**Folding camera quadcopter: product brief**

**Who and why**
- Walkers and holiday makers want aerial pictures from something that lives in a day bag.
- We make small parts and circuit boards for other firms' consumer goods, with our own tool room. This will be our first complete product, sold under several shop labels.
- Volume: 60,000 a year.

**What it does**
- Hovers for 0.4 h (24 minutes) on a charge in still air.
- Electrical rating: 7.4 V nominal, 37 W in the hover.
- Carries only its own camera, which the pilot tilts from level to straight down at 30 degrees a second. Rotor shake must not show in the picture.
- Holds its position unaided outdoors.
- Sends live pictures and obeys the pilot at 400 m in the open.
- Shows at dusk which end is the front.

**Limits**
- Take-off mass under 250 g, the registration limit in our main markets.
- Folded, with its blades on, it fits a bag pocket of 230 x 105 x 60 mm.
- Standing on flat ground, the camera stays at least 10 mm clear at every tilt.
- A clumsy landing may put three times the aircraft's weight on one foot.

**Use and care**
- Unfolds by hand, without tools, and stays open in flight.
- The battery comes out without tools. It charges away from the aircraft, from a 5 V USB supply, in under 3 hours.
- The owner changes a damaged blade with one small hand tool.
- Dry weather only, 0 to 40 °C, with dust and grass at take-off.

## Design

## What 250 g and 24 minutes demand

At 250 g, each rotor lifts 0.25 × 9.81 / 4 = 0.61 N. Two 3.7 V, 2,500 mAh cells in series hold 7.4 × 2.5 = 18.5 Wh. Using 80% of that at 37 W gives 18.5 × 0.8 / 37 = 0.4 h. The cells weigh 82 g, a third of the aircraft, so everything else has to be thin.

Four 125 mm rotors need about 11 W in theory to hold up 250 g. The 37 W therefore allows an overall efficiency of 30%, electronics included.

The worst structural load is the landing: 3 × 0.25 × 9.81 = 7.4 N on one foot.

## Folding into the pocket

| Choice | Taken | Set aside | Why it loses |
|---|---|---|---|
| Frame | Four arms on vertical hinges | Fixed arms, folding blades | 225 mm over the motor pods, against 105 |
| Arm levels | Rear arms 24 mm lower | All on one level | Rear pods must lie outside the front arms: 2 × (32 + 10 + 14) = 112 mm with blades |
| Rotor | 125 mm | 100 mm | Hover power goes as 1/diameter: 46 W, 19 minutes |
| Front legs | Folding | Fixed | The folded front pod lies over the rear hinge, where a 31 mm leg has no room |
| Blades | Each on its own pivot | One-piece rotor | Laid along its arm, the rear rotor's outer half strikes the tucked front leg as the arm swings |

The front arms swing 109.3° rearward and the rear ones 112.3° forward. Front and rear rotor axes are 134.6 mm apart on each side, which leaves 10 mm between the discs. Folded, with the blades laid along the arms, the aircraft measures about 205 x 91 x 52 mm.

## Hinges that stay open

Each arm's root turns on a 4.4 mm moulded post, held by a screw between two plates of the body. Body walls stop the arm at both ends.

The motor's reaction, 13 mN·m at most, tries to fold the arm. Under the root an acetal ring carries two teeth on springy arcs, which drop into notches in a steel plate. Each arc gives 8 N/mm and must rise 0.4 mm in all, so it presses with 3.2 N. Two teeth at 4.6 mm radius with 45° flanks and some friction hold 2 × 3.2 × 4.6 × 1.35 = 40 mN·m. A plain friction washer would need setting, and wouldn't mark the open position.

The arms are hollow PC/ABS beams, 9.4 mm wide and 13 high with 1.2 mm walls, necked to 8.2 mm between the front hinge plates. The landing load acts 72 mm from the neck, where the section modulus is about 52 mm³: 7.4 × 72 / 52 = 10 MPa. That is low for PC/ABS.

## Rotors

A bought 1403 outrunner of 2,500 rpm/V turns each rotor directly. It gives 3.8 mN·m per ampere, so 3.5 A yields the 13 mN·m peak. Hovering takes about 5 mN·m.

At 14,000 rpm (1,466 rad/s) a 1 g blade, with its centre 30 mm out, pulls 0.001 × 0.030 × 1,466² = 64 N. This acts about 2 mm above the bell. If the M2 thread's 1.5 mm core took it all in bending, the stress would be about 385 MPa. An ordinary class 4.8 screw yields near 340, so the shoulder screws are class 10.9. The blades are glass-filled nylon in two hands, and one screw frees each.

## Camera

The camera hangs between two cheeks under the nose, its axis 22.5 mm above the floor. Its furthest corner swings at 11.3 mm, so it clears the ground by 11.2 mm.

A 2 g servo drives it through an 18-tooth pinion and a 30-tooth sector. The 90° of tilt takes 150° of the servo's 180°. Its 20 mN·m becomes 33 at the camera, which weighs under 6 g and needs less than 1. Both gears are pressed on, so between them only the teeth have play: 0.16 mm at 7.5 mm radius, or 1.2°. Four silicone grommets carry the bracket on the deck.

## Body, battery and electronics

Three mouldings make the body. The middle frame holds the deck and rear hinge posts, the upper shell the front posts, and the lower shell the rear hinge plates. Over and under the battery, deck and belly open into lattices of 1.6 mm diagonal bars, which save mass and still resist twist.

The battery slides out of the tail. Its latch is a tongue of the case; lifting the barb 0.8 mm strains it by 1.5 × 1.4 × 0.8 / 14.5² = 0.8%. Pouch cells may grow by a tenth, here 0.1 × 18.4 = 1.8 mm, and a squeezed cell can burn. The case therefore leaves 2.7 mm over new cells, where 0.9 would be half of what they need even without a pad. A 3 mm foam pad reaches the lid from the start and keeps 2.7 − 1.8 = 0.9 mm over swollen cells, so it must be a soft one. To make this room, the belly hangs 1.8 mm below the rear hinge plates. The charger belongs on the pack's board. The case has an opening for its port, but neither charger nor port is in the model yet.

The main board stands on posts above the deck. The satellite module hangs under the back with its patch facing up. The video module sits in the nose on an aluminium heat spreader. White lamps mark the nose and blue ones the front arms. None of these shines rearward, so a red lamp stands on the main board's rear edge, and a lens glued into the upper shell leads its light out at the tail. Of the lamp's 1 cd perhaps half gets out: at 50 m that gives 0.5 / 50² = 0.0002 lx, a thousand times the 0.0000002 lx that shows in the dark. Dusk asks for more than the dark does.

## Wires through moving arms

Three 0.8 mm motor leads run along each arm and round its hub, with a loop of slack inside the body. The front arms also carry light leads and one aerial each, away from the main board. Motor, light, servo and module leads join the main board by keyed plugs. The motor plugs are rated 4.5 A against 3.5, and the battery plug 20 A against 14.

## Pieces at 60,000 a year

| Pieces | Material | Process and what it asks |
|---|---|---|
| Shells, frame, arm covers, legs, light surround, button, camera housing and bracket, battery case | ABS | Injection moulding; walls mostly 1 to 1.25 mm, draft on deep faces |
| Arms | PC/ABS | Injection moulding; open below for the core, a mould for each of the four |
| Blades | PA6-GF30 | Injection moulding; edges at least 0.82 mm so that they fill |
| Lenses, blue covers | PC | Injection moulding |
| Camera face | PC film | Die cutting; flat |
| Detent rings, sector; pinion | Acetal; PA6 | Injection moulding |
| Detent plates | Stainless steel 304 | Stamping, tumbling |
| Heat spreader | Aluminium 5052-H32 | Stamping, black anodising |
| Blade screws | Steel 23MnB4 | Cold heading, thread rolling, hardening |
| Boards | FR4 | Etching, reflow |

Motors, servo, cells, camera module, radio modules, connectors, grommets and small screws are bought.

## Putting it together

1. Build the arms, camera, battery and nose lights as units.
2. Hang the camera from the middle frame. Fit the rear arms, passing their plugs up through the deck, then the lower shell.
3. Fit the video module, main board, nose lights and front arms; connect every lead but the satellite module's.
4. Plug that one in, close the upper shell, then add the blades and battery.

A new front arm means taking off the upper shell, and a new rear arm the lower shell and the main board as well, since the board covers the way of the motor's plug.

## Against the brief

| Target | Verdict |
|---|---|
| Under 250 g | To be tested. The budget is 235 g, but the pieces with leads add up to an estimated 248 g, so the first articles must be weighed. The satellite patch measures 12 mm, which costs some reception: an 18 mm one weighs 3 g more and would bring the sum to 251 g. The 2 g left must also carry the camera's spring and the components of the boards, of which only the connectors, switch and tail lamp are drawn. Their weight has to be worked out, and any excess taken out of the mouldings |
| Folded 230 x 105 x 60 mm | Met: 205 x 91 x 52 |
| 0.4 h at 7.4 V, 37 W | To be tested; the energy is there if hover power holds |
| Tilt 0 to 90° at 30°/s | Met: 150° of the servo's 180°, at 30 × 30 / 18 = 50°/s, where servos of this size reach several hundred |
| No visible shake | Missed as yet: the camera's free play can show, so a light spring must hold the gear teeth together, at the cost of some servo torque. Its wire, its pull through the 90° of tilt and the anchors of its ends have to be worked out. After that the grommets are to be tested |
| 10 mm camera clearance | Met: 11.2 mm |
| Three times the weight on one foot | To be tested; the arm's stress is low, the hinge posts need a drop test. Before that, their share of the 7.4 × 85 = 630 N·mm has to be worked out: a 4.4 mm ABS post that took it all would see 75 MPa, against a strength of about 40, so the plates and screw must brace it |
| Unfolds by hand, stays open in flight | By hand: met, with 40 / 76 = 0.5 N at the pod. Staying open: to be tested; the detent holds 40 mN·m by calculation against the motor's 13, but acetal springs relax with time |
| Position holding, 400 m of radio | To be tested, with the 12 mm patch fitted |
| Front visible at dusk | To be tested; white nose lamps and blue front arms show from ahead, and the red tail lamp from behind |
| Battery out without tools | Met: a thumb lifts the latch, at 0.8% strain, and the pack slides out |
| USB charge under 3 h | To be tested, once the charger and its port are in the model; 18.5 / (5 × 1.8 × 0.9) = 2.3 h |
| Blade change with one small tool | Met: a screwdriver, one screw for each blade |
| Dry weather, 0 to 40 °C, dust, grass | To be tested; motors and hinges have no seals. Missed in grass over 21 mm, which meets the rear blades: may the owner lay a mat? |

I accept that folding has an order: legs in, rear arms, then front arms. Other weaknesses stay open. Until its spring is fitted, the camera keeps 1.2° of play, besides any in the servo. Only pulling the battery truly isolates the power, so the instructions must have the owner do that before changing a blade. The detent teeth seat in their notches without spare clearance, so mould and die need trial fits.

The model that follows lacks the camera's spring, the charger with its port, and an answer to grass over 21 mm. Please don't release it until all three are settled.

design.py (build123d, millimetres) builds the pieces and their assembly, and ends with product, the parts list, where each made piece names the folder of its shop programs. Part 1 of 2:

FILE: design.py
"""Folding camera quadcopter. The nose points to -y; left and right are as seen from the front."""

import functools
import math
from collections import namedtuple

from build123d import *


WALL, THIN, BAY_WALL, ARM_WALL = 1.1, 1.0, 1.25, 1.2
DRAFT, STEEP = 1.0, 0.7  # degrees: on most walls, and on deep ribs, bosses and pins
PLAY = 0.1

# Thread-forming screws: thread, pilot hole, clearance hole, well for the head, boss
Screw = namedtuple("Screw", "d pilot clear well boss")
SHELL_SCREW = Screw(1.7, 1.35, 1.9, 3.6, 3.8)
SMALL_SCREW = Screw(1.4, 1.1, 1.6, 3.1, 3.2)
MOTOR_SCREW = Screw(1.6, 1.6, 1.8, 3.5, 3.6)

# Body, from the floor up
BELLY, SHOULDER_FOOT, LOWER_SEAM, SHOULDER_TOP, DECK, UPPER_SEAM = 5.2, 7.0, 17.2, 23.5, 31.0, 35.5
DECK_TOP = DECK + 1.3
BODY_HALF, BAY_FRONT, TAIL_APEX = 21.8, -41.0, (0, 60.5, 34)
SIDE_LEAN, EDGE_ROUND = 4.0, 1.7
# Right halves of the outlines in plan: x, y, corner radius
NOSE = [(15.5, -73, 20), (26.4, -66.3, 6), (32.2, -48, 35)]
TAIL = [(BODY_HALF, 51, 7), TAIL_APEX]
BODY_PLAN = [*NOSE, (32.2, -28.3, 14), (BODY_HALF, -14, 10), *TAIL]
CHIN_PLAN = [*NOSE, (32.2, -28.5, 5), (18, -24, 3)]
BAY_PLAN = [(BODY_HALF, BAY_FRONT, 4), *TAIL]
SHOULDER_PLAN = [(18.5, 28.3, 0), (37.8, 33.6, 4), (37.8, 49.5, 4), (18.5, 56.2, 0)]
# The back: y, crown z, crease (x, z), hollow (x, z), brow (x, z), z at ROOF_HALF, thickness
ROOF_HALF = 36
ROOF = [
    (-78, 36.9, (7, 36.9), (11, 37.4), (19, 37.9), 25, 1.4),
    (-71, 41.0, (9, 41.0), (13, 41.3), (20.5, 41.4), 29.5, 1.4),
    (-63, 44.5, (11, 44.1), (15, 43.6), (22.5, 43.2), 34, 1.4),
    (-54, 47.5, (13.5, 46.8), (17.5, 45.6), (25, 44.7), 39, 1.3),
    (-44, 49.6, (17, 48.6), (21, 47.1), (27.5, 46.1), 43, 1.2),
    (-33, 50.8, (21.5, 49.2), (25.3, 47.8), (30, 46.7), 44.8, 1.2),
    (-19, 51.0, (25, 48.6), (28.5, 47.6), (32, 46.7), 45.5, 1.7),
    (0, 50.4, (26, 47.8), (29, 47.1), (32, 46.4), 45.3, 1.7),
    (22, 49.0, (26, 46.4), (29, 45.7), (32, 45.0), 43.9, 1.7),
    (43, 47.2, (26, 44.6), (29, 43.9), (32, 43.2), 42.1, 1.7),
    (62, 44.7, (26, 42.1), (29, 41.4), (32, 40.7), 39.6, 1.7),
]
PANEL_PLAN, PANEL_DEPTH = [(15, -16.2, 7), (15, 48.5, 4), (0, 55.3, 25)], 0.45
GROOVE_FIRST, GROOVE_PITCH, GROOVES, GROOVE_WIDE, GROOVE_DEPTH = 1.5, 1.2, 11, 0.6, 0.3
SPINE_FROM, SPINE_TO, TAIL_NICK = -64.5, -39, 9.5
BUTTON_Y, BUTTON_D, BUTTON_TOP = -32, 7.6, 50.9
BUTTON_SEAT, BUTTON_FLANGE, BUTTON_TRAVEL = 48.4, 48, 0.25  # the flange stays clear of its seat, so that the shell never presses the switch
# Nose lights, seen from the front: x, z, corner radius
MASK = [(8, 34.1, 8), (15, 32.3, 8), (23, 32.6, 5), (26.3, UPPER_SEAM, 2.2), (23.3, 39, 4), (16, 39.3, 10), (8, 38.1, 10)]
EYE_X, EYE_Z, EYE_LONG, EYE_HIGH, EYE_TURN = 18, 35.8, 11, 5, 7
LENS_D, LENS_BORE, LENS_FLANGE, LENS_LONG = 4.2, 2.1, 5.6, 6.6
NOSE_BOARD_Y, NOSE_BOARD, NOSE_SCREW_X, NOSE_SCREW_Z = -64.5, (44, 7, 1.0), 6, 36.1
NOSE_HOLES, NOSE_LEADS = [(x, NOSE_SCREW_Z - EYE_Z) for x in (NOSE_SCREW_X, -NOSE_SCREW_X)], [(-13.5, 1.8), (-11.5, 1.8)]
# Tail light: the lamp's place on the main board; the lens's width, its two ends, the back of its collar, and its top
TAIL_LAMP_AT, TAIL_LENS_WIDE, TAIL_LENS_Y, TAIL_COLLAR_Y, TAIL_LENS_TOP = (0, 43.5), 4, (47, 57.4), 55.85, 40
# Screws of the shells, and the feet
TOP_SCREWS, TOP_SEAT = [(23, -55), (12.5, 50)], DECK + 2.5
BELLY_SCREWS = [(14.5, -32.6), (26.3, 48)]
FOOT_AT, FOOT_D, FOOT_HIGH = (13, 43), 6, 1.5
# The lattices over and under the battery, and the deck's window behind them
LATTICE_Y, LATTICE_PITCH, LATTICE_BAR, LATTICE_ROUND, DECK_WINDOW, DECK_WINDOW_AT = 2, 18, 1.6, 0.8, (20, 14), (0, 39)

# Arms. In an arm's own frame x runs from the hinge to the motor, and z = 0 is its underside.
Arm = namedtuple("Arm", "pivot base heading fold length beam pod turn low high rise step screws")
FRONT = Arm((25.5, -35), 31, -20, 109.3, 76, -1.9, -6, -8, 2.7, 10.9, (15, 19.5), (13, 15.5), (24, 60))
REAR = Arm((31, 37.5), 7, 20, -112.3, 77.5, 0, 4, 8, 3.7, 10, (8.6, 9.4), (17, 20), (26, 58))
ARM_WIDE, ARM_HIGH, ARM_BEVEL, RISE_SKEW = 9.4, 13, 1.7, -10
ROOT_R, POD_R, POD_HIGH, SCOOP_R = 6.6, 10.2, 8, 12.6
POST_D, HUB_D, POST_DROP, WIRE_GAP = 4.4, 6.6, 1, 6.4
WEB, SPOKES, COVER_FROM = 3.4, (58, 108), 10
# Each arc of a detent ring gives 8 N/mm; its tooth lifts 0.3 over a preload of 0.1, and the two hold 40 mN m against the motor's 13
RING_R, RING_THICK, RING_ARC, RING_SLOT, DOG_WIDE, DOG_HIGH = 5.35, 0.8, 1.45, 0.75, 1.6, 0.8
TOOTH_AT, TOOTH_TIP, TOOTH_LIFT, PRELOAD = 55, 0.4, 0.3, 0.1
PLATE_D, PLATE_THICK, NOTCH_SWING, NOTCH_FROM, PEG_D, PEG_AT = 10.8, 0.4, 111, 4.05, 1.2, 2.9
NOTCH_WIDE, NOTCHES = TOOTH_TIP + 2 * TOOTH_LIFT, [end + side * NOTCH_SWING / 2 for end in (0, 180) for side in (1, -1)]
LEAD_SIDE, LEAD_MIDDLE, LEAD_PITCH, SLEEVE = 2.35, 7, 0.82, (4, 1.5, 5.7)
MOTOR_SEAT, MOTOR_HOLES, WIRE_SLOT_X, CUP_HIGH = 6, 5.5, -7.6, 2.3
BLUE_FROM, BLUE_LONG, BLUE_HIGH, BLUE_UNDER = 30, 24, 4.8, 3
ARM_BOARD, ARM_BOARD_Y, ARM_LEADS = (22, 5, 1.0), 0.2, (8, 1)
LUG_OUT, LEG_WIDE, LUG_HIGH = 12, 8.8, 6.8
LEG_IN, LEG_TIP, LEG_TIP_WIDE = 6, (7.8, 10.6), 6.8
KNEE, KNUCKLE_R, TONGUE, TRUNNION_D, TRUNNION_LONG, LEG_FOLD = (3.5, 2.3), 1.9, 3, 2.4, 6, 93.4
LEG_PAD = (3, 1)

# Motors and blades. A blade's rows: span, leading edge (y, z), trailing edge (y, z), thickness
BELL_D, BELL_FROM, BELL_TOP, SHAFT_D, SHAFT_TOP = 17.8, 2.7, 9, 1.5, 13.7
BELL_PLATE, THREAD_LONG = 2.6, 2.5
STATOR_D, STATOR_Z, BASE_THICK, MOTOR_BEARING, BEARING_Z = 14, (3, 5.4), 1.9, (4, 2), (0.2, 4)
BLADE_PIVOT, EYE_D, EYE_TOP, EYE_PARTING = 5, 6.4, 5, 3
SHOULDER_D, SHOULDER_LONG, HEAD_D, HEAD_HIGH, BLADE_THREAD, BLADE_PITCH, CROSS = 2.6, 4.05, 4.3, 0.8, 2, 0.4, (2.2, 0.5, 1.2)
BLADE = [
    (2, (1.9, 4.0), (-1.9, 2.4), 1.6),
    (6, (4.0, 5.0), (-4.8, 1.3), 1.4),
    (11, (5.2, 5.6), (-7.0, 0.5), 1.3),
    (18, (5.6, 5.4), (-9.0, 0.0), 1.2),
    (26, (5.2, 4.7), (-9.8, -0.3), 1.1),
    (34, (4.4, 4.0), (-9.4, -0.1), 1.1),
    (42, (3.4, 3.3), (-8.2, 0.3), 1.0),
    (50, (2.3, 2.7), (-6.3, 0.9), 0.9),
    (57.3, (1.1, 2.2), (-4.0, 1.5), 0.9),
]
BLADE_CAMBER = 0.045
BLADE_EDGE = 0.82  # the least that fills
BLADE_SWING, BLADE_TRAIL, STOW_TURN = (-125, 130), 100, -4  # a blade swings until it meets its twin's eye
# Each rotor: arm, side, sense of turning, angle of the bell, swing of its two blades
Rotor = namedtuple("Rotor", "arm side sense angle swings")
ROTORS = {
    "front left": Rotor(FRONT, -1, 1, -40, (9, 13)),
    "front right": Rotor(FRONT, 1, -1, 34, (-4, -4)),
    "rear left": Rotor(REAR, -1, -1, 51, (12, 12)),
    "rear right": Rotor(REAR, 1, 1, -43, (-3, -15)),
}

# Camera. In its own frame the tilt axis is x, and it looks along -y.
TILT_Y, TILT_Z, TILT = -68, 22.5, 13
CAMERA_WIDE, CAMERA_HIGH, CAMERA_BACK, BEZEL_FROM, BEZEL_TO = 21.8, 13.6, 5.8, -5.5, -9.5
BEZEL_WIDE, FACE, FACE_THICK, BARREL_D = 24.4, (19.6, 10.6, 3), 0.5, 7.2
CHEEK_IN, CHEEK_OUT, CHEEK_R, CAP_D, CAP_HIGH = 12.6, 14.8, 6.5, 9.6, 2.6
AXLE_D, AXLE_END_D, KEY_D, KEY_Z, CAMERA_SCREW_X, LEAD_Z = 4, 3, 1.5, -4.2, 7.6, 2.5
MODULE, SECTOR_TEETH, PINION_TEETH, GEAR_X, GEAR_WIDE = 0.5, 30, 18, 11.1, 1.3
GEAR_PRESS, KEY_PRESS, LEAD_IN = 0.1, 0.05, 0.3  # both gears are pressed on, so that only their teeth have backlash
SERVO_Y = TILT_Y + MODULE * (SECTOR_TEETH + PINION_TEETH) / 2
SERVO, SERVO_NOSE, SPLINE_D = (16, 16, 8.2), 4, 3
BOX_FROM, BOX_TO, BOX_SCREWS = -60.3, -42.5, [(11, -46.5), (-11, -46.5), (-11, -56)]
DAMPERS, DAMPER_D, DAMPER_NECK, DAMPER_LIP, DAMPER_SQUEEZE, DAMPER_FLANGE = [(5.5, -57), (5.5, -47)], 7, 5, 2, 0.4, 4.6
CAMERA_LEAD_AT, SERVO_LEAD_AT = (0, -61.7), (0, -52)

# Battery
PACK_HALF, PACK_FRONT, PACK_Z = 18, -27, (6.5, 19.8, 30.8)
PACK_PLAN = [(PACK_HALF, PACK_FRONT, 2), (PACK_HALF, 52.6, 2), TAIL_APEX]
CELL, CELL_Y, CELL_Z, FOAM_PAD = (33, 70, 9.2), 15.5, 8.7, (20, 50, 3)
PACK_BOARD, PACK_BOARD_Y = (32, 19, 1.0), -24.9
LATCH_HALF, LATCH_THICK, LATCH_ROOT, LATCH_BARB, LATCH_END, BARB_HIGH, THUMB_HIGH, LATCH_LIFT = 6, 1.4, 34, 48.5, 55, 0.8, 2.5, 3.9
LATCH_TAPER = (43, CELL_Y + CELL[1] / 2)
CELL_TABS = [(-12.5, 25, "red"), (-12.5, 14.5, "black"), (-13.5, 19.8, "white")]
PLUG, BULKHEAD_Y, BULKHEAD = (12, 5.2, 9), -30.5, 1.5

# Electronics
MAIN_BOARD, MAIN_Y, MAIN_Z, MAIN_HOLES = (34, 86, 1.0), 3, 34.3, [(14, -37), (14, 43)]
MAIN_TOP = MAIN_Z + MAIN_BOARD[2]
SWITCH_BODY, SWITCH_HIGH, PLUNGER_D = (6, 6, 3.5), 5.5, 3
# Plugs in their sockets: pins, pitch, width, height; and where each stands on the main board
Connector = namedtuple("Connector", "pins pitch wide high")
POWER_3, SIGNAL_2, SIGNAL_3, SIGNAL_6 = Connector(3, 2, 4.4, 5.4), *(Connector(pins, 1.25, 3.2, 4.8) for pins in (2, 3, 6))
FRONT_MOTOR_AT, REAR_MOTOR_AT, ARM_LIGHT_AT = (14, -19), (14, 35), (14.5, -29.5)
REAR_LEAD_AT = (17.65, 36.5)
NOSE_LIGHT_AT, SERVO_AT, VIDEO_AT, GPS_AT, AERIAL_AT, SUPPLY_AT = (-8.5, -36.5), (-8.5, -30.2), (8.5, -33.5), (14.5, 5), (-14, 6), (3.5, -37.6)
GPS_Y, GPS_Z, GPS_BOARD, GPS_HOLE_X = -12, 43.4, (29, 22, 0.8), 12
VIDEO_Y, VIDEO_Z, VIDEO_BOARD, VIDEO_SHIELD, VIDEO_HOLE_X = -51.5, 36.6, (33, 16, 0.8), (19, 10, 2.2), 14
# The heat spreader fills the nose: the right half of its outline about the video module, and its holes for the upper shell's bosses
SPREADER_PLAN = [(15, -9, 0.5), (15, -11.2, 1), (25.2, -11.2, 2), (29, 2, 2), (29, 5, 1), (22, 6.3, 2), (17.5, 9, 2)]
SPREADER_THICK, SPREADER_HOLE_D, SPREADER_HOLES = 0.5, 5.2, [(x, y - VIDEO_Y) for x, y in TOP_SCREWS[:1]]


# Sketches and features that the pieces share

def pair(*spots):
    """Each spot, and its mirror image on the left."""
    return [(side * x, y) for x, y in spots for side in (1, -1)]


def whole(half):
    """The corners of a symmetric outline from those of its right half."""
    return [*half, *((-x, y, r) for x, y, r in reversed(half) if x)]


def outline(corners, inset=0.0):
    """A sketch through corners (x, y) or (x, y, radius), drawn in by inset."""
    with BuildSketch() as sketch:
        Polygon(*(c[:2] for c in corners), align=None)
        for x, y, r in (c for c in corners if len(c) > 2 and c[2]):
            fillet(sketch.vertices().sort_by_distance((x, y, 0))[0], r)
        if inset:
            offset(amount=-inset, kind=Kind.INTERSECTION)
    return sketch.sketch


def discs(d, *spots):
    with BuildSketch() as sketch:
        with Locations(*spots or [(0, 0)]):
            Circle(d / 2)
    return sketch.sketch


def oblongs(wide, long, *spots, r=0.0, turn=0.0):
    with BuildSketch() as sketch:
        with Locations(*spots or [(0, 0)]):
            RectangleRounded(wide, long, r, rotation=turn) if r else Rectangle(wide, long, rotation=turn)
    return sketch.sketch


def span(x0, x1, y0, y1, r=0.0):
    return oblongs(abs(x1 - x0), abs(y1 - y0), ((x0 + x1) / 2, (y0 + y1) / 2), r=r)


def prism(sketch, start, end, draft=DRAFT, along="z", twin=False):
    """The sketch at start, extruded to end and narrowing by its draft. Along x the sketch is (y, z), along y it is (x, z). twin: on the left too."""
    plane, way = {"x": (Plane.YZ, 1), "y": (Plane.XZ, -1), "z": (Plane.XY, 1)}[along]
    solids, high = [], abs(end - start)
    for face in sketch.faces():
        solid = extrude(face, high, dir=(0, 0, 1), clean=False, mode=Mode.PRIVATE).solid()
        if draft:
            solid = solid.draft([f for f in solid.faces() if abs(f.normal_at().Z) < 0.5], Plane.XY, draft)
        if any(e.geom_type not in (GeomType.LINE, GeomType.CIRCLE) for e in solid.edges()) and draft:
            far = face.outer_wire().offset_2d(-high * math.tan(math.radians(draft)), Kind.INTERSECTION)
            solid = loft([face, Pos(0, 0, high) * Face(far)], ruled=True, clean=False, mode=Mode.PRIVATE).solid()
        solid = solid if way * (end - start) > 0 else solid.mirror(Plane.XY)
        solids.append(plane.offset(way * start) * solid)
    return solids + [s.mirror(Plane.YZ) for s in solids if twin]


def pad(*sizes, **options):
    add(prism(*sizes, **options))


def pocket(*sizes, **options):
    add(prism(*sizes, **options), mode=Mode.SUBTRACT)


def trim(*sizes, **options):
    add(prism(*sizes, **options), mode=Mode.INTERSECT)


def turned(points):
    """A sketch through points (radius, z), to revolve about z."""
    return Plane.XZ * outline(points)


def screw_seat(screw, spots, face, seat, top, along="z"):
    """A cup from an outer face up to top, with a well for the screw's head down to seat and a hole through its floor."""
    past, deep = math.copysign(1, top - face), abs(seat - face) > 3
    pad(discs(screw.well + 2 * THIN, *spots), face + past / 2, top, DRAFT * deep, along=along)
    pocket(discs(screw.well + 0.04 * abs(seat - face) * deep, *spots), face - past / 10, seat, DRAFT * deep, along=along)
    pocket(discs(screw.clear, *spots), seat - past, top + past, 0, along=along)


def pilot_holes(screw, spots, face, bottom, along="z"):
    deep = screw is SHELL_SCREW
    pocket(discs(screw.pilot + 0.06 * deep, *spots), face, bottom, STEEP * deep, along=along)


def plug_way(kind, *spots):
    """An opening through which a lead is threaded with its plug on."""
    return oblongs(kind.wide + 0.4, kind.pitch * (kind.pins + 1) + 0.8, *spots, r=0.5)


def lattice():
    """An opening crossed by diagonal bars, which keep the body stiff in twist."""
    wide, long = 2 * LATTICE_PITCH, 3 * LATTICE_PITCH
    with BuildSketch() as sketch:
        with Locations((0, LATTICE_Y)):
            Rectangle(wide, long)
            with GridLocations(0, LATTICE_PITCH, 1, 4):
                for turn in (45, -45):
                    Rectangle(LATTICE_BAR, 2 * wide, rotation=turn, mode=Mode.SUBTRACT)
        fillet(sketch.vertices(), LATTICE_ROUND)
    return sketch.sketch


def polar(r, angle, about=(0, 0)):
    return (about[0] + r * math.cos(math.radians(angle)), about[1] + r * math.sin(math.radians(angle)))


def beside_arm(arm, x, y):
    """Where a point of the right arm's own plan lies in the body's plan."""
    return polar(y, arm.heading + 90, polar(x, arm.heading, arm.pivot))


# Body

@functools.cache
def roof(inside=False):
    """All that lies under the back, or under its inner face."""
    sections = []
    for y, crown, crease, hollow, brow, edge, thick in ROOF:
        half = [(crease[0] / 2, (3 * crown + crease[1]) / 4), crease, hollow, brow, (ROOF_HALF, edge)]
        points = [Vector(x, y, z - thick * inside) for x, z in (*((-x, z) for x, z in reversed(half)), (0, crown), *half)]
        top = Edge.make_spline(points, parameters=[-36, -27, -21, -17, -8.5, 0, 8.5, 17, 21, 27, 36])
        sides = Wire.make_polygon([points[-1], (ROOF_HALF, y, BELLY), (-ROOF_HALF, y, BELLY), points[0]], close=False)
        sections.append(Face(Wire([top, *sides.edges()])))
    return loft(sections, mode=Mode.PRIVATE).solid()


def under_roof(sketch, depth=0.0, inside=False, foot=None, draft=0.0, twin=False):
    """Posts and ribs that hang from the back down to foot; without a foot, the skin of that depth over the sketch."""
    limit = Pos(0, 0, -depth) * roof(inside)
    with BuildPart() as part:
        if foot is None:
            pad(sketch, UPPER_SEAM, 53, 0, twin=twin)
            add(limit, mode=Mode.SUBTRACT)
        else:
            grown = offset(sketch, (53 - foot) * math.tan(math.radians(draft)), kind=Kind.INTERSECTION, mode=Mode.PRIVATE)
            pad(grown, 53, foot, draft, twin=twin)
            add(limit, mode=Mode.INTERSECT)
    return part.part


@functools.cache
def hood(inset=0.0, lift=0.0):
    """The upper shell's outer form, or with an inset the room in it."""
    with BuildPart() as part:
        pad(outline(whole(BODY_PLAN), inset), UPPER_SEAM, 53, SIDE_LEAN)
        add(Pos(0, 0, lift) * roof(bool(inset)), mode=Mode.INTERSECT)
        if not inset:
            fillet(max(part.faces(), key=lambda f: f.center().Z * f.area).edges(), EDGE_ROUND)
    return part.part


def front_gap(start, end, back=-12.3):
    """What a front arm's neck sweeps as it folds. Its front edge is the stop of the open arm."""
    stop, side = FRONT.beam - ARM_WIDE / 2 + 0.03, BODY_HALF - 0.3
    swept = outline([(side, FRONT.pivot[1]), beside_arm(FRONT, 0, stop), beside_arm(FRONT, 16, stop), (40, back), (side, back)])
    return [*prism(swept, start, end, STEEP, twin=True), *prism(discs(2 * ROOT_R + 0.6, FRONT.pivot), start, end, STEEP, twin=True)]


def rear_gap():
    """The same for a rear arm, with the window through which its leads enter."""
    stop, seat = REAR.beam + ARM_WIDE / 2, REAR.base + REAR.low - 0.2
    swept = outline([(BODY_HALF - 0.1, 25), (42, 25), beside_arm(REAR, 14, stop), beside_arm(REAR, 0, stop), (19, 42), (19, 33), (BODY_HALF - 0.1, 33)])
    return [*prism(swept, LOWER_SEAM, seat, STEEP, twin=True), *prism(discs(2 * ROOT_R + 0.7, REAR.pivot), LOWER_SEAM, seat, STEEP, twin=True)]


def arm_notches():
    return [*front_gap(UPPER_SEAM, FRONT.base + FRONT.high + 0.3), *prism(span(BODY_HALF - 0.1, 34, -23, -12.5), UPPER_SEAM, FRONT.base + ARM_HIGH + 0.3, STEEP, twin=True)]


def over_shoulders():
    return prism(span(PACK_HALF + 0.5, 60, 29, 58), LOWER_SEAM, UPPER_SEAM, 0, twin=True)


def mask_window():
    return prism(outline(whole(MASK)), -76, NOSE_BOARD_Y + 1, 0, "y")


def plate_turn(arm):
    """How far a detent plate is turned from its right arm's heading."""
    return math.copysign(TOOTH_AT + NOTCH_SWING / 2, arm.fold)


def hinge_seat(arm):
    """The recess of a detent, with two pegs for its plate, and the well of the hinge screw"""
    floor = arm.base + arm.low - POST_DROP - PLATE_THICK
    pocket(discs(PLATE_D + 2 * PLAY, arm.pivot), floor, floor + 2, 0, twin=True)
    pad(discs(PEG_D - PLAY, *(polar(PEG_AT, arm.heading + plate_turn(arm) + a, arm.pivot) for a in (0, 180))), floor, floor + PLATE_THICK, 0, twin=True)
    pocket(discs(SHELL_SCREW.well, *pair(arm.pivot)), floor - 3, floor - 0.9, 0)
    pocket(discs(SHELL_SCREW.clear, *pair(arm.pivot)), floor - 1, floor + 1, 0)


def make_upper_shell():
    post_foot, thrust = FRONT.base + FRONT.low - POST_DROP, FRONT.base + FRONT.high
    gps_holes = pair((GPS_HOLE_X, GPS_Y))
    hang = functools.partial(under_roof, depth=-0.5, inside=True, draft=STEEP)
    with BuildSketch() as grooves:
        add(oblongs(GROOVE_WIDE, 80, *pair(*((GROOVE_FIRST + k * GROOVE_PITCH, 20) for k in range(GROOVES)))))
        add(outline(whole(PANEL_PLAN), 0.5), mode=Mode.INTERSECT)
    with BuildPart() as part:
        add(hood())
        add(hood(WALL), mode=Mode.SUBTRACT)
        # Walls beside the front arms
        stop = FRONT.beam - ARM_WIDE / 2
        for wall in (span(BODY_HALF - 1.3, BODY_HALF + 0.3, -28, -12), outline([beside_arm(FRONT, x, y) for x, y in ((1, stop - THIN), (12, stop - THIN), (12, stop + 0.3), (1, stop + 0.3))])):
            add(hang(wall, foot=UPPER_SEAM, twin=True) & hood(WALL / 2, 0.4))
        add(arm_notches(), mode=Mode.SUBTRACT)
        add(mask_window(), mode=Mode.SUBTRACT)
        # Hinge posts with their thrust collars, and the screw bosses
        add(hang(discs(POST_D + 2, *pair(FRONT.pivot)), foot=thrust))
        pad(discs(POST_D + 0.05, *pair(FRONT.pivot)), thrust + 0.5, post_foot, STEEP)
        add(hang(discs(SHELL_SCREW.boss, *pair(*TOP_SCREWS)), foot=TOP_SEAT))
        add(hang(discs(SMALL_SCREW.boss, *gps_holes), foot=GPS_Z + GPS_BOARD[2]))
        add(hang(discs(BUTTON_D + 2.4, (0, BUTTON_Y)), foot=BUTTON_SEAT))
        pilot_holes(SHELL_SCREW, pair(FRONT.pivot), post_foot, post_foot + 6)
        pilot_holes(SHELL_SCREW, pair(*TOP_SCREWS), TOP_SEAT, TOP_SEAT + 6)
        pilot_holes(SMALL_SCREW, gps_holes, GPS_Z, GPS_Z + 4.7)
        # The button's hole, the ribbed panel, the line along the nose and two nicks in the tail's edge
        pocket(discs(BUTTON_D + 0.5, (0, BUTTON_Y)), BUTTON_SEAT - 1, 53, 0)
        add(under_roof(outline(whole(PANEL_PLAN)), PANEL_DEPTH), mode=Mode.SUBTRACT)
        add(under_roof(grooves.sketch, PANEL_DEPTH + GROOVE_DEPTH), mode=Mode.SUBTRACT)
        add(under_roof(span(-GROOVE_WIDE / 2, GROOVE_WIDE / 2, SPINE_FROM, SPINE_TO), GROOVE_DEPTH), mode=Mode.SUBTRACT)
        add(under_roof(oblongs(GROOVE_WIDE, 4, *pair((TAIL_NICK, 55.5))), 0.5), mode=Mode.SUBTRACT)
        # The tail lens fills a notch that is open at the seam
        pocket(span(-TAIL_LENS_WIDE / 2 - PLAY, TAIL_LENS_WIDE / 2 + PLAY, 55, 59), UPPER_SEAM, TAIL_LENS_TOP + 0.05, STEEP)
    return part.part


def bay_outline(z, inset=0.0):
    """The outline of the battery bay at height z: it narrows from the upper seam down."""
    return outline(whole(BAY_PLAN), inset + (UPPER_SEAM - z) * math.tan(math.radians(STEEP)))


def plug_notch(top):
    return prism(span(-PLUG[0] / 2 - PLAY, PLUG[0] / 2 + PLAY, BULKHEAD_Y - 2, BULKHEAD_Y + 2), LOWER_SEAM, top, STEEP)


def bay_mouth(start, end):
    return prism(span(-PACK_HALF - 0.35, PACK_HALF + 0.35, 48, 62), start, end, STEEP)


def chin_arch():
    """Where the chin arches over the camera."""
    return loft([Plane.XZ.offset(-y) * outline([(-15, z - 2.4), (15, z - 2.4), (8, z, 8), (-8, z, 8)]) for y, z in ((-73.5, DECK + 2.3), (-68.6, DECK - 0.1))], mode=Mode.PRIVATE)


def make_middle_frame():
    seat, post_foot = FRONT.base + FRONT.low - 0.2, REAR.base + REAR.low - POST_DROP
    with BuildPart() as chin:
        pad(outline(whole(CHIN_PLAN)), UPPER_SEAM, DECK, 3)
        fillet(chin.edges().group_by(Axis.Z)[0], 1.4)
    with BuildPart() as chin_room:
        pad(outline(whole(CHIN_PLAN), WALL + 0.1), UPPER_SEAM, DECK_TOP, 3)
        fillet(chin_room.edges().group_by(Axis.Z)[0], 0.8)
    with BuildPart() as shoulder:
        pad(outline(SHOULDER_PLAN), LOWER_SEAM, SHOULDER_TOP, 2)
        fillet(shoulder.edges().group_by(Axis.Z)[-1].filter_by(lambda e: e.center().X > 20), EDGE_ROUND)
    # Above each shoulder the side stands a little proud
    with BuildPart() as proud:
        pad(bay_outline(UPPER_SEAM, -0.25), LOWER_SEAM, UPPER_SEAM, STEEP)
        add(Part(over_shoulders()), mode=Mode.INTERSECT)
    with BuildPart() as part:
        pad(bay_outline(UPPER_SEAM), UPPER_SEAM, LOWER_SEAM, STEEP)
        add([chin.part, shoulder.part, shoulder.part.mirror(Plane.YZ)])
        add(proud.part)
        add(chin_room.part, mode=Mode.SUBTRACT)
        pocket(bay_outline(UPPER_SEAM, BAY_WALL), UPPER_SEAM, DECK_TOP, STEEP)
        pocket(bay_outline(LOWER_SEAM, BAY_WALL), LOWER_SEAM, DECK, STEEP)
        add(bay_mouth(LOWER_SEAM, DECK), mode=Mode.SUBTRACT)
        pocket(outline([(BODY_HALF - 0.8, 29, 0), *SHOULDER_PLAN[1:3], (BODY_HALF - 0.8, 55.3, 0)], WALL + 0.05), LOWER_SEAM, SHOULDER_TOP - WALL - 0.1, 2, twin=True)
        # The chin arches over the camera, and carries the lower half of the nose lights' window
        pad(span(-14, 14, -72, -68), DECK + 0.5, UPPER_SEAM - 0.5)
        add(chin_arch(), mode=Mode.SUBTRACT)
        add(mask_window(), mode=Mode.SUBTRACT)
        # Front hinge seats
        pad(discs(2 * ROOT_R - 0.2, *pair(FRONT.pivot)), DECK + 1, seat, 0)
        pad(discs(PLATE_D, *pair(FRONT.pivot)), DECK + 0.5, DECK - 0.3, 0)
        pad(discs(SHELL_SCREW.well + 2.4, *pair(FRONT.pivot)), DECK + 0.5, DECK - 1, 0)
        pad(span(BODY_HALF - 1.6, BODY_HALF - 0.2, -28.5, -23), DECK + 0.5, UPPER_SEAM, STEEP, twin=True)
        add(front_gap(UPPER_SEAM, seat, -24.5), mode=Mode.SUBTRACT)
        hinge_seat(FRONT)
        # Rear hinge posts and the bosses for the lower shell
        pad(discs(POST_D + 2, *pair(REAR.pivot)), SHOULDER_TOP - 0.8, REAR.base + REAR.high)
        pad(discs(POST_D + 0.05, *pair(REAR.pivot)), LOWER_SEAM + 0.5, post_foot, STEEP)
        pilot_holes(SHELL_SCREW, pair(REAR.pivot), post_foot, post_foot + 6)
        for spot, top in zip(BELLY_SCREWS, (DECK + 0.5, SHOULDER_TOP - 0.7)):
            pad(discs(SHELL_SCREW.boss + 0.2, *pair(spot)), top, LOWER_SEAM, STEEP)
            pilot_holes(SHELL_SCREW, pair(spot), LOWER_SEAM, min(top, LOWER_SEAM + 6) - 0.1)
        # Bulkhead for the battery's plug, and the guides of the bay
        pad(span(-BODY_HALF + 0.8, BODY_HALF - 0.8, BULKHEAD_Y - BULKHEAD / 2, BULKHEAD_Y + BULKHEAD / 2), DECK + 0.3, LOWER_SEAM, STEEP)
        add(plug_notch(LOWER_SEAM + PLUG[1] + PLAY), mode=Mode.SUBTRACT)
        pad(oblongs(2.8, 1.6, *pair(*((PACK_HALF + 1.6, y) for y in (-22, 2, 24)))), DECK + 0.3, LOWER_SEAM, STEEP)
        # Seats of the upper shell's screws, posts for the boards, and slots for the nose board
        screw_seat(SHELL_SCREW, pair(*TOP_SCREWS), DECK, TOP_SEAT - THIN, TOP_SEAT)
        pad(discs(SMALL_SCREW.boss + 0.2, *pair(*MAIN_HOLES)), DECK + 0.5, MAIN_Z, 0)
        pilot_holes(SMALL_SCREW, pair(*MAIN_HOLES), MAIN_Z, DECK - 1)
        pad(discs(SMALL_SCREW.boss + 0.2, *pair((VIDEO_HOLE_X, VIDEO_Y))), DECK + 0.5, VIDEO_Z)
        pilot_holes(SMALL_SCREW, pair((VIDEO_HOLE_X, VIDEO_Y)), VIDEO_Z, DECK - 1)
        pad(oblongs(3, 1.2, *pair((11.5, NOSE_BOARD_Y - 0.7), (11.5, NOSE_BOARD_Y + NOSE_BOARD[2] + 0.7))), DECK + 0.5, UPPER_SEAM - 0.5)
        pad(oblongs(1.2, 8, *pair((BODY_HALF - WALL - 0.8, 12))), DECK + 0.5, UPPER_SEAM + 1)
        pad(oblongs(1.4, 8, *pair((BODY_HALF - WALL, 12))), DECK + 0.5, UPPER_SEAM)
        # Lattice of the deck, vents, and ways for the leads
        ways = [lattice(), oblongs(*DECK_WINDOW, DECK_WINDOW_AT, r=3),
                discs(DAMPER_NECK, *pair(*DAMPERS)), oblongs(7, 2.4, CAMERA_LEAD_AT, r=1), plug_way(SIGNAL_3, SERVO_LEAD_AT), oblongs(16, 4, (0, -37.4), r=1.5),
                plug_way(POWER_3, *pair(REAR_LEAD_AT)), oblongs(1.6, 7, *pair((18.5, -49), (21.5, -47.5)), r=0.7)]
        for way in ways:
            pocket(way, DECK - 1, DECK_TOP + 0.5, 0)
    return part.part


def make_lower_shell():
    with BuildSketch() as plate:
        add(outline(SHOULDER_PLAN))
        add(discs(2 * ROOT_R + 0.5, REAR.pivot))
    with BuildPart() as tub:
        pad(bay_outline(LOWER_SEAM), LOWER_SEAM, BELLY)
        fillet(tub.edges().group_by(Axis.Z)[0], 2.5)
    with BuildPart() as room:
        pad(bay_outline(LOWER_SEAM, THIN), LOWER_SEAM, BELLY + WALL)
        fillet(room.edges().group_by(Axis.Z)[0], 1.5)
    with BuildPart() as part:
        add(tub.part)
        pad(plate.sketch, LOWER_SEAM, SHOULDER_FOOT, STEEP, twin=True)
        pad(discs(FOOT_D + 1.6, *pair(FOOT_AT)), BELLY + 0.5, FOOT_HIGH, 3)
        add(room.part, mode=Mode.SUBTRACT)
        add(bay_mouth(LOWER_SEAM, BELLY + WALL), mode=Mode.SUBTRACT)
        pocket(discs(FOOT_D - 0.5, *pair(FOOT_AT)), BELLY + WALL + 0.1, FOOT_HIGH + WALL, 3)
        # Rear hinge plates, with the stop behind each arm cored out
        add(rear_gap(), mode=Mode.SUBTRACT)
        pocket(outline([(22, 43.6), (26.3, 43.6), (REAR.pivot[0], 45.8), (36.6, 46), (36, 48.7), (22, 53.7)]), LOWER_SEAM, SHOULDER_FOOT + WALL, STEEP, twin=True)
        # The wall is open behind each root, where the folding arm carries its leads
        pocket(span(22, REAR.pivot[0], 41, 47), LOWER_SEAM, REAR.base + REAR.low - 0.2, STEEP, twin=True)
        hinge_seat(REAR)
        # Screw wells, the bulkhead under the battery's plug, guides, the latch's window, holes for the driver of the upper shell's screws, and vents
        for spot, face in zip(BELLY_SCREWS, (BELLY, SHOULDER_FOOT)):
            screw_seat(SHELL_SCREW, pair(spot), face, LOWER_SEAM - THIN, LOWER_SEAM)
        pad(span(-10, 10, BULKHEAD_Y - BULKHEAD / 2, BULKHEAD_Y + BULKHEAD / 2), BELLY + 0.8, LOWER_SEAM, STEEP)
        pad(oblongs(2.7, 1.2, *pair(*((PACK_HALF + 1.55, y) for y in (-22, 2, 24)))), BELLY + 0.9, LOWER_SEAM, STEEP)
        for way in (span(-LATCH_HALF, LATCH_HALF, LATCH_BARB - 3.5, LATCH_BARB + 0.3), span(-LATCH_HALF - 1, LATCH_HALF + 1, LATCH_BARB + 3, 62), discs(4, *pair(TOP_SCREWS[1])),
                    lattice()):
            pocket(way, BELLY - 1, BELLY + WALL + 0.5, 0)
    return part.part


def behind_nose(inset):
    return prism(outline(whole(CHIN_PLAN), inset), DECK, DECK + 10, 0)


def eye(inset):
    """An oval of eight arcs."""
    points = [(polar(EYE_LONG / 2 - inset, a)[0], polar(EYE_HIGH / 2 - inset, a)[1]) for a in (22.5 * k for k in range(-1, 16))]
    with BuildSketch() as sketch:
        with BuildLine():
            for k in range(0, 16, 2):
                ThreePointArc(*points[k : k + 3])
        make_face()
    return Location((EYE_X, EYE_Z), EYE_TURN) * sketch.sketch


def make_light_surround():
    screws, lenses = pair((NOSE_SCREW_X, NOSE_SCREW_Z)), pair((EYE_X, EYE_Z))
    with BuildPart() as rims:
        pad(eye(0), -75, NOSE_BOARD_Y, 0, "y", twin=True)
        add(behind_nose(0.3), mode=Mode.INTERSECT)
        add(behind_nose(1.2), mode=Mode.SUBTRACT)
    with BuildPart() as sleeves:
        pad(discs(LENS_D + 2.3, *lenses), -72, NOSE_BOARD_Y - THIN, along="y")
        add(behind_nose(1.6), mode=Mode.INTERSECT)
    with BuildPart() as dishes:
        pad(eye(0.7), -75, NOSE_BOARD_Y, 0, "y", twin=True)
        add(behind_nose(1.5), mode=Mode.SUBTRACT)
    with BuildPart() as part:
        pad(outline(whole(MASK), PLAY), -75, NOSE_BOARD_Y - 0.2, 0, "y")
        add(behind_nose(0.8), mode=Mode.INTERSECT)
        add(behind_nose(2.6), mode=Mode.SUBTRACT)
        add(rims.part)
        # Sleeves for the lenses and bosses for the board
        add(sleeves.part)
        add(dishes.part, mode=Mode.SUBTRACT)
        pad(discs(SMALL_SCREW.boss + 0.1, *screws), -71, NOSE_BOARD_Y, STEEP, "y")
        pocket(discs(LENS_D + 2 * PLAY, *lenses), NOSE_BOARD_Y, -75, 0, "y")
        pilot_holes(SMALL_SCREW, screws, NOSE_BOARD_Y, NOSE_BOARD_Y - 5, "y")
    return part.part


def make_nose_lens():
    with BuildPart() as part:
        revolve(turned([(LENS_BORE / 2, 0), (LENS_FLANGE / 2, 0), (LENS_FLANGE / 2, THIN), (LENS_D / 2, THIN), (LENS_D / 2 - 0.06, LENS_LONG, 1.6), (0, LENS_LONG),
                        (0, LENS_LONG - 1.4), (LENS_BORE / 2 - 0.06, LENS_LONG - 1.4, 0.5)]))
    return part.part


def make_tail_lens():
    """It leads the tail lamp's light out through the upper shell, and its collar lies behind the wall."""
    half, foot = TAIL_LENS_WIDE / 2, UPPER_SEAM + PLAY
    with BuildPart() as part:
        pad(span(-half, half, *TAIL_LENS_Y), foot, TAIL_LENS_TOP, STEEP)
        pad(span(-half - 1, half + 1, TAIL_COLLAR_Y - 1, TAIL_COLLAR_Y), foot, TAIL_LENS_TOP, STEEP)
    return part.part


def make_button():
    """It sits on the switch's plunger, and its flange keeps it in the shell."""
    foot, bore = MAIN_TOP + SWITCH_HIGH - 1.5, PLUNGER_D / 2 + PLAY
    with BuildPart() as part:
        revolve(turned([(bore, foot), (2.55, foot), (2.65, BUTTON_FLANGE - THIN), (BUTTON_D / 2 + 0.9, BUTTON_FLANGE - THIN), (BUTTON_D / 2 + 0.9, BUTTON_FLANGE), (BUTTON_D / 2, BUTTON_FLANGE),
                        (BUTTON_D / 2 - 0.04, BUTTON_TOP, 0.4), (0, BUTTON_TOP), (0, BUTTON_TOP - 1.4), (1.1, BUTTON_TOP - 1.4), (1.2, foot + 1.5), (bore, foot + 1.5)]))
        pocket(discs(4.6) - discs(3.6), BUTTON_TOP - 0.2, BUTTON_TOP + 1, 0)
    return part.part


# Arms

def pod_frame(arm):
    return Location((arm.length, arm.pod, 0), arm.turn)


def on_pod(arm, sketch):
    return pod_frame(arm) * sketch


def motor_holes(arm):
    return [polar(MOTOR_HOLES, arm.turn + a, (arm.length, arm.pod)) for a in (90, -90)]


def arm_plan(arm, inset=0.0):
    with BuildSketch() as sketch:
        Circle(ROOT_R - inset * THIN / ARM_WALL)
        add(span(0, arm.length, arm.beam - ARM_WIDE / 2 + inset, arm.beam + ARM_WIDE / 2 - inset))
        add(discs(2 * (POD_R - inset), (arm.length, arm.pod)))
        fillet(sketch.vertices().filter_by(lambda v: 1 < v.X < ROOT_R and abs(v.Y) > 1), 4 + inset)
    return sketch.sketch


def underside(arm, lift=0.0):
    """All that lies under the arm, which steps up to its neck."""
    shift = lift * 0.5
    return prism(outline([(-12, -5), (100, -5), (100, lift), (arm.step[1] + shift, lift), (arm.step[0] + shift, arm.low + lift), (-12, arm.low + lift)]), -40, 40, 0, "y")


@functools.cache
def arm_form(arm, inset=0.0):
    """The outer form of a right arm, or with an inset the channel in it."""
    half, seat = ARM_WIDE / 2, MOTOR_SEAT - WALL * inset / ARM_WALL if inset else POD_HIGH
    with BuildPart() as part:
        pad(arm_plan(arm, inset), 0, ARM_HIGH - inset)
        neck = outline([(-30, arm.high - inset), (inset, arm.high - inset), (arm.rise[1] - arm.rise[0] + inset, ARM_HIGH), (arm.rise[1] - arm.rise[0] + inset, 15), (-30, 15)])
        add(Location((arm.rise[0], arm.beam, 0), RISE_SKEW) * prism(neck, -25, 25, 0, "y")[0], mode=Mode.SUBTRACT)
        for side in (1, -1):
            top = ARM_HIGH - ARM_BEVEL - inset * math.sqrt(2)
            pocket(outline([(arm.beam + side * half, top), (arm.beam + side * half, 16), (arm.beam + side * (half - 16 + top), 16)]), arm.rise[0] - 3, arm.length, 0, "x")
        rim = POD_R + 0.1 + inset * 1.1
        revolve(Pos(arm.length, arm.pod) * turned([(0, seat), (rim - 0.05 * inset, seat), *([(rim, POD_HIGH - 0.3)] if inset else []), (SCOOP_R + inset * 1.3, ARM_HIGH + 0.1), (0, ARM_HIGH + 0.1)]),
                Axis((arm.length, arm.pod, 0), (0, 0, 1)), mode=Mode.SUBTRACT)
    return part.part


def wire_gap(arm):
    """The notch in the root through which the leads leave"""
    return prism(span(-ROOT_R - 1, -HUB_D / 2 - 0.5, -WIRE_GAP / 2, WIRE_GAP / 2), 0, arm.high - ARM_WALL - 0.1)


def blue_window():
    return prism(span(BLUE_FROM - PLAY, BLUE_FROM + BLUE_LONG + PLAY, FRONT.beam - ARM_WIDE / 2 - 1, FRONT.beam - 2), 0, BLUE_HIGH + 0.05, STEEP)


def cradles(arm):
    """Two ribs that hold the leg's trunnions between arm and cover"""
    return on_pod(arm, oblongs(4.6, 1.3, *((KNEE[0], side * (TONGUE / 2 + 0.8)) for side in (1, -1))))


def knee_bore(arm):
    return [pod_frame(arm) * s for s in prism(discs(TRUNNION_D + 2 * PLAY, KNEE), -TRUNNION_LONG / 2 - 0.3, TRUNNION_LONG / 2 + 0.3, 0, "y")]


def neck_webs(arm):
    """They carry the arm's moment into the hub: one along the neck, and two to the wall on the side where no leads run"""
    way, top, foot = math.copysign(1, arm.fold), arm.high - 0.5, arm.low + 0.3
    with BuildPart() as webs:
        half = [(HUB_D / 2 - 1.8, WEB / 2), (COVER_FROM - 1, WEB / 2), (arm.screws[0], WALL * 0.6)]
        pad(outline([*((x, arm.beam + y) for x, y in half), *((x, arm.beam - y) for x, y in reversed(half))]), ARM_HIGH - 0.5, foot, STEEP)
        for angle in SPOKES:
            pad(Rot(0, 0, -way * angle) * span(HUB_D / 2 - 0.6, ROOT_R + 0.5, -0.9, 0.9), top, foot + TOOTH_LIFT, STEEP)
        add(arm_form(arm, ARM_WALL / 2), mode=Mode.INTERSECT)
        add(Part(underside(arm, THIN + PLAY)) & Part(prism(span(COVER_FROM - 0.2, 40, -10, 10), -1, 10, 0)), mode=Mode.SUBTRACT)
    return webs.part


def make_arm(arm, side):
    spots = [(x, arm.beam) for x in arm.screws]
    with BuildPart() as part:
        add(arm_form(arm))
        if arm is FRONT:
            with BuildPart(mode=Mode.PRIVATE) as lug:
                pad(span(POD_R - 2, LUG_OUT, -LEG_WIDE / 2, LEG_WIDE / 2, 1.2), 0, LUG_HIGH + 1, STEEP)
                pocket(outline([(POD_R - 2, LUG_HIGH + 0.9), (LUG_OUT + 1, LUG_HIGH - 1), (LUG_OUT + 1, 10), (POD_R - 2, 10)]), -6, 6, 0, "y")
            add(pod_frame(arm) * lug.part)
        add(arm_form(arm, ARM_WALL), mode=Mode.SUBTRACT)
        pocket(discs(2 * (POD_R - WALL - 0.05), (arm.length, arm.pod)), POD_HIGH + 0.1, MOTOR_SEAT)
        # Bosses for the cover, and the hub on the hinge post, notched for the detent ring's dogs
        pad(discs(SMALL_SCREW.boss + 0.1, *spots), ARM_HIGH - 0.5, CUP_HIGH, STEEP)
        add(underside(arm), mode=Mode.SUBTRACT)
        pad(discs(HUB_D + 0.1), arm.high - 0.5, arm.low, STEEP)
        add(neck_webs(arm))
        pocket(oblongs(DOG_WIDE + PLAY, HUB_D + 0.4, turn=math.copysign(TOOTH_AT, arm.fold)), arm.low - 1, arm.low + DOG_HIGH, 0)
        pocket(discs(POST_D + 0.25), arm.high + 0.1, arm.low - 2, STEEP)
        pilot_holes(SMALL_SCREW, spots, CUP_HIGH, CUP_HIGH + 5.6)
        add(wire_gap(arm), mode=Mode.SUBTRACT)
        # The motor's seat: screw holes, room for the shaft's clip, a slot for the leads
        for hole in (discs(MOTOR_SCREW.clear, *motor_holes(arm)), on_pod(arm, discs(3.6)), on_pod(arm, oblongs(2, 4.4, (WIRE_SLOT_X, 0), r=0.9))):
            pocket(hole, MOTOR_SEAT - WALL - 0.2, MOTOR_SEAT + 0.2, 0)
        if arm is FRONT:
            add(blue_window(), mode=Mode.SUBTRACT)
            pad(cradles(arm), MOTOR_SEAT - WALL + 0.3, KNEE[1] + 0.05)
            add(knee_bore(arm), mode=Mode.SUBTRACT)
        if side < 0:
            mirror(about=Plane.XZ, mode=Mode.REPLACE)
    return part.part


def make_arm_cover(arm, side):
    with BuildPart() as part:
        pad(arm_plan(arm, ARM_WALL + 0.15), 0, arm.low + THIN + 1, 0)
        add(underside(arm, THIN), mode=Mode.INTERSECT)
        add(underside(arm), mode=Mode.SUBTRACT)
        pocket(span(-10, COVER_FROM, -10, 10), -1, 8, 0)
        screw_seat(SMALL_SCREW, [(x, arm.beam) for x in arm.screws], 0, CUP_HIGH - THIN, CUP_HIGH)
        screw_seat(MOTOR_SCREW, motor_holes(arm), 0, MOTOR_SEAT - WALL - THIN, MOTOR_SEAT - WALL)
        if arm is FRONT:
            middle = BLUE_FROM + BLUE_LONG / 2
            pocket(span(BLUE_FROM - PLAY, BLUE_FROM + BLUE_LONG + PLAY, arm.beam - ARM_WIDE, arm.beam - ARM_WIDE / 2 + BLUE_UNDER + PLAY), -1, 2, 0)
            pad(oblongs(2.8, 3.4, *((middle + s * (ARM_BOARD[0] / 2 - 0.1), arm.beam + ARM_BOARD_Y) for s in (1, -1))), 0.5, 3.6)
            pocket(oblongs(ARM_BOARD[0] + 2 * PLAY, ARM_BOARD[2] + 2 * PLAY, (middle, arm.beam + ARM_BOARD_Y)), THIN, 5, 0)
            pad(cradles(arm), 0.5, KNEE[1] - 0.05)
            add(knee_bore(arm), mode=Mode.SUBTRACT)
            pocket(on_pod(arm, span(KNEE[0] - 8.8, LEG_IN + 0.5, -TONGUE / 2 - 0.15, TONGUE / 2 + 0.15)), -1, 3, 0)
            pocket(on_pod(arm, span(LEG_IN - 0.15, POD_R, -LEG_WIDE / 2 - 0.25, LEG_WIDE / 2 + 0.25)), -1, 3, 0)
        else:
            pocket(on_pod(arm, oblongs(1.2, 4, *((x, 0) for x in (-5, -2.5, 0, 2.5, 5)), r=0.5)), -1, 2, 0)
        if side < 0:
            mirror(about=Plane.XZ, mode=Mode.REPLACE)
    return part.part


def make_blue_cover():
    with BuildPart() as part:
        pad(span(-BLUE_LONG / 2, BLUE_LONG / 2, 0, 1.2), 0, BLUE_HIGH, STEEP)
        pad(span(-BLUE_LONG / 2, BLUE_LONG / 2, 0, BLUE_UNDER), 0, THIN + 0.05, STEEP)
    return part.part


def make_detent_ring():
    """Two springy arcs, each with a tooth beneath that clicks into a notch of the plate. Two dogs on the spokes key it to the arm's hub."""
    inner, reach = RING_R - RING_ARC, POST_DROP - RING_THICK + TOOTH_LIFT + PRELOAD
    with BuildPart() as part:
        with BuildSketch() as plan:
            Circle(RING_R)
            Circle(inner, mode=Mode.SUBTRACT)
            Circle(inner - RING_SLOT)
            Rectangle(DOG_WIDE, 2 * inner + RING_ARC)
            fillet(plan.vertices().filter_by(lambda v: abs(math.hypot(v.X, v.Y) - inner) < 0.01), 0.35)
        extrude(amount=RING_THICK)
        pad(oblongs(DOG_WIDE, HUB_D), 0, RING_THICK + DOG_HIGH, 0)
        pad(outline([*pair((TOOTH_TIP / 2, -reach))[::-1], *pair((TOOTH_TIP / 2 + reach, 0))]), NOTCH_FROM, RING_R - 0.15, 0, "x", twin=True)
        pocket(discs(POST_D + 0.25), -1, 2, 0)
    return part.part


def make_detent_plate():
    """The track of the ring's teeth, with notches for both ends of the swing. The hinge screw clamps it under the post."""
    with BuildPart() as part:
        with BuildSketch():
            Circle(PLATE_D / 2)
            for angle in NOTCHES:
                with Locations(polar(PLATE_D / 2, angle)):
                    SlotCenterToCenter(PLATE_D - 2 * NOTCH_FROM, NOTCH_WIDE, rotation=angle, mode=Mode.SUBTRACT)
            add([discs(SHELL_SCREW.clear), discs(PEG_D, *pair((PEG_AT, 0)))], mode=Mode.SUBTRACT)
        extrude(amount=PLATE_THICK)
    return part.part


def make_lead_sleeve():
    """A sleeve shrunk round an arm's leads, that stands on edge between the first boss and the wall."""
    long, wide, high = SLEEVE
    with BuildPart() as part:
        pad(oblongs(wide, high, r=0.7) - oblongs(wide - 0.65, high - 0.65, r=0.38), -long / 2, long / 2, 0, "x")
    return part.part


def leg_side(inset=0.0):
    return outline([(0, 1), (0, -FRONT.base - 1), (LEG_TIP[1] - inset, -FRONT.base - 1), (LUG_OUT - inset, 1)])

def leg_front(inset=0.0):
    return outline([(-LEG_TIP_WIDE / 2, -FRONT.base, 1.2), (LEG_TIP_WIDE / 2, -FRONT.base, 1.2), (LEG_WIDE / 2 + 0.1, 0, 0), (-LEG_WIDE / 2 - 0.1, 0, 0)], inset)


def behind_leg():
    return prism(outline([(-5, 0), (-5, -FRONT.base - 2), (LEG_TIP[0] + 2 * (LEG_TIP[0] - LEG_IN) / FRONT.base, -FRONT.base - 2), (LEG_IN, 0)]), -10, 10, 0, "y")


def make_leg():
    with BuildPart() as hollow:
        pad(leg_front(THIN), LEG_IN, LUG_OUT, along="x")
        trim(leg_side(WALL), -10, 10, 0, "y")
    with BuildPart() as part:
        pad(leg_front(), LEG_IN, LUG_OUT + 1, STEEP, "x")
        trim(leg_side(), -10, 10, 0, "y")
        fillet(part.faces().sort_by(Axis.X)[-1].edges().sort_by(Axis.Z)[:-1], 1.0)
        add(behind_leg(), mode=Mode.SUBTRACT)
        add(hollow.part, mode=Mode.SUBTRACT)
        # The tongue reaches up into the pod, where its trunnions turn
        with BuildPart() as tongue:
            with BuildSketch(Plane.XZ):
                add(discs(2 * KNUCKLE_R, KNEE))
                add(outline([(KNEE[0] - KNUCKLE_R + 0.1, KNEE[1] - 0.6), (KNEE[0] + 0.6, -1.5, 3), (LEG_IN + 0.3, -6), (LUG_OUT - 1, -7), (LUG_OUT - 1, -0.5), (LEG_IN, 0), (KNEE[0] + KNUCKLE_R, 0), (KNEE[0] + KNUCKLE_R, KNEE[1])]))
            extrude(amount=TONGUE, both=True)
            trim(oblongs(TONGUE + 0.1, 30), LUG_OUT, 0, STEEP, "x")
        pad(discs(TRUNNION_D, KNEE), -TRUNNION_LONG / 2, TRUNNION_LONG / 2, 0, "y")
    return part.part


# Rotors

def camber_line(row):
    """Leading edge, middle and trailing edge of one of the blade's rows."""
    x, lead, trail, _ = row
    lead, trail = Vector(x, *lead), Vector(x, *trail)
    return lead, lead + (trail - lead) * 0.45 + Vector(0, 0, BLADE_CAMBER * (trail - lead).length), trail


def blade_section(row):
    lead, middle, trail = camber_line(row)
    lean = (lead - trail).length / (lead.Y - trail.Y)
    edge, thick = Vector(0, 0, BLADE_EDGE / 2 * lean), Vector(0, 0, row[3] / 2 * lean)
    faces = [Edge.make_spline([lead + edge * s, middle + thick * s, trail + edge * s], parameters=[0, 0.45, 1]) for s in (1, -1)]
    return Face(Wire([faces[0], Edge.make_line(trail + edge, trail - edge), faces[1], Edge.make_line(lead - edge, lead + edge)]))


def make_blade(sense):
    """sense 1 turns anticlockwise seen from above. z = 0 is the top of the bell."""
    with BuildPart() as part:
        loft([blade_section(row) for row in BLADE])
        revolve(turned([(0, PLAY), (EYE_D / 2, PLAY), (EYE_D / 2, EYE_TOP - 0.3), (EYE_D / 2 - 0.3, EYE_TOP), (0, EYE_TOP)]))
        pocket(discs(SHOULDER_D + 0.15), 0, EYE_TOP, 0)
        pocket(discs(HEAD_D + 0.25), SHOULDER_LONG - PLAY, EYE_TOP + 1, 0)
        if sense < 0:
            mirror(about=Plane.XZ, mode=Mode.REPLACE)
    return part.part


def cross_recess():
    a, b = CROSS[0] / 2, CROSS[1] / 2
    return [(a, -b), (a, b), (b, b), (b, a), (-b, a), (-b, b), (-a, b), (-a, -b), (-b, -b), (-b, -a), (b, -a), (b, -b)]


def make_blade_screw():
    top = SHOULDER_LONG + HEAD_HIGH
    with BuildPart() as part:
        revolve(turned([(0, -THREAD_LONG), (BLADE_THREAD / 2, -THREAD_LONG), (BLADE_THREAD / 2, 0), (SHOULDER_D / 2, 0), (SHOULDER_D / 2, SHOULDER_LONG), (HEAD_D / 2, SHOULDER_LONG), (HEAD_D / 2, top, 0.3), (0, top)]))
        pocket(outline(cross_recess()), top, top - CROSS[2], 0)
    return part.part


def make_motor_base():
    """The outrunner's foot and bearing tube. z = 0 is the face that bolts to the pod."""
    bore, wide = MOTOR_BEARING
    with BuildPart() as part:
        revolve(turned([(bore / 2, 0), (STATOR_D / 2 + 0.3, 0), (STATOR_D / 2 + 0.3, BASE_THICK), (bore / 2 + 0.7, BASE_THICK), (bore / 2 + 0.7, BEARING_Z[1] + wide), (bore / 2, BEARING_Z[1] + wide),
                        (bore / 2, BEARING_Z[1]), (bore / 2 - 0.4, BEARING_Z[1]), (bore / 2 - 0.4, BEARING_Z[0] + wide), (bore / 2, BEARING_Z[0] + wide)]))
        pocket(discs(MOTOR_SCREW.d, (0, MOTOR_HOLES), (0, -MOTOR_HOLES)), 0, BASE_THICK, 0)
        pocket(discs(6.4, *pair((STATOR_D / 2, 0))), 0, BASE_THICK, 0)
    return part.part


def make_motor_stator():
    """Nine wound teeth."""
    with BuildPart() as part:
        with BuildSketch(Plane.XY.offset(STATOR_Z[0])):
            Circle(STATOR_D / 2)
            Circle(STATOR_D / 2 - 0.6, mode=Mode.SUBTRACT)
            with PolarLocations(STATOR_D / 2, 9, 20):
                Rectangle(2, 1, mode=Mode.SUBTRACT)
            Circle(3.6)
            Circle(MOTOR_BEARING[0] / 2 + 0.7, mode=Mode.SUBTRACT)
        extrude(amount=STATOR_Z[1] - STATOR_Z[0])
        coil = prism(oblongs(2.3, 4, (0, sum(STATOR_Z) / 2), r=1.1), 3.4, STATOR_D / 2 - 0.4, 0, "x")[0]
        add([Rot(0, 0, 40 * k) * coil for k in range(9)])
    return part.part


def make_motor_bell():
    """Bell with twelve magnets, and the shaft with its clip."""
    under = BELL_TOP - BELL_PLATE
    with BuildPart() as part:
        revolve(turned([(0, -0.7), (1.4, -0.7), (1.4, BEARING_Z[0]), (SHAFT_D / 2, BEARING_Z[0]), (SHAFT_D / 2, BEARING_Z[1] + MOTOR_BEARING[1]), (1.1, BEARING_Z[1] + MOTOR_BEARING[1]), (1.1, under),
                        (BELL_D / 2 - 0.6, under), (BELL_D / 2 - 0.6, BELL_FROM), (BELL_D / 2, BELL_FROM), (BELL_D / 2, BELL_TOP, 0.4), (SHAFT_D / 2, BELL_TOP), (SHAFT_D / 2, SHAFT_TOP, 0.4), (0, SHAFT_TOP)]))
        with BuildSketch(Plane.XY.offset(STATOR_Z[0] - 0.3)):
            with PolarLocations(STATOR_D / 2 + 0.85, 12):
                Rectangle(1.2, 3)
        extrude(amount=STATOR_Z[1] - STATOR_Z[0] + 0.6)
        window = [(3.3, -1, 0.8), (7.4, -3.2, 1.1), (7.4, 3.2, 1.1), (3.3, 1, 0.8)]
        for angle in (60, 120, 240, 300):
            pocket(Rot(0, 0, angle) * outline(window), under - 0.2, BELL_TOP + 1, 0)
        pocket(discs(BLADE_THREAD, *pair((BLADE_PIVOT, 0))), under - 0.2, BELL_TOP + 1, 0)
        pocket(discs(BLADE_THREAD + PLAY, *pair((BLADE_PIVOT, 0))), BELL_TOP - BLADE_PITCH - PLAY, BELL_TOP + 1, 0)
    return part.part


def make_motor_bearing():
    with BuildPart() as part:
        pad(discs(MOTOR_BEARING[0]), 0, MOTOR_BEARING[1], 0)
        pocket(discs(SHAFT_D), 0, MOTOR_BEARING[1], 0)
    return part.part


# Camera

def camera_form(inset=0.0):
    """The outer form of the camera's back shell, or with an inset the room in it."""
    wide, high = CAMERA_WIDE - 2 * inset, CAMERA_HIGH - 2 * inset
    with BuildPart() as part:
        loft([Plane.XZ.offset(-y * (1 - inset / CAMERA_BACK)) * oblongs(wide - y / 12, high * share, r=2 - inset) for y, share in ((0, 1), (2, 0.95), (4, 0.79), (CAMERA_BACK, 0.5))])
        pad(oblongs(wide, high, r=2 - inset), 0, BEZEL_FROM - inset, -0.6 if inset else 0.6, "y")
    return part.part
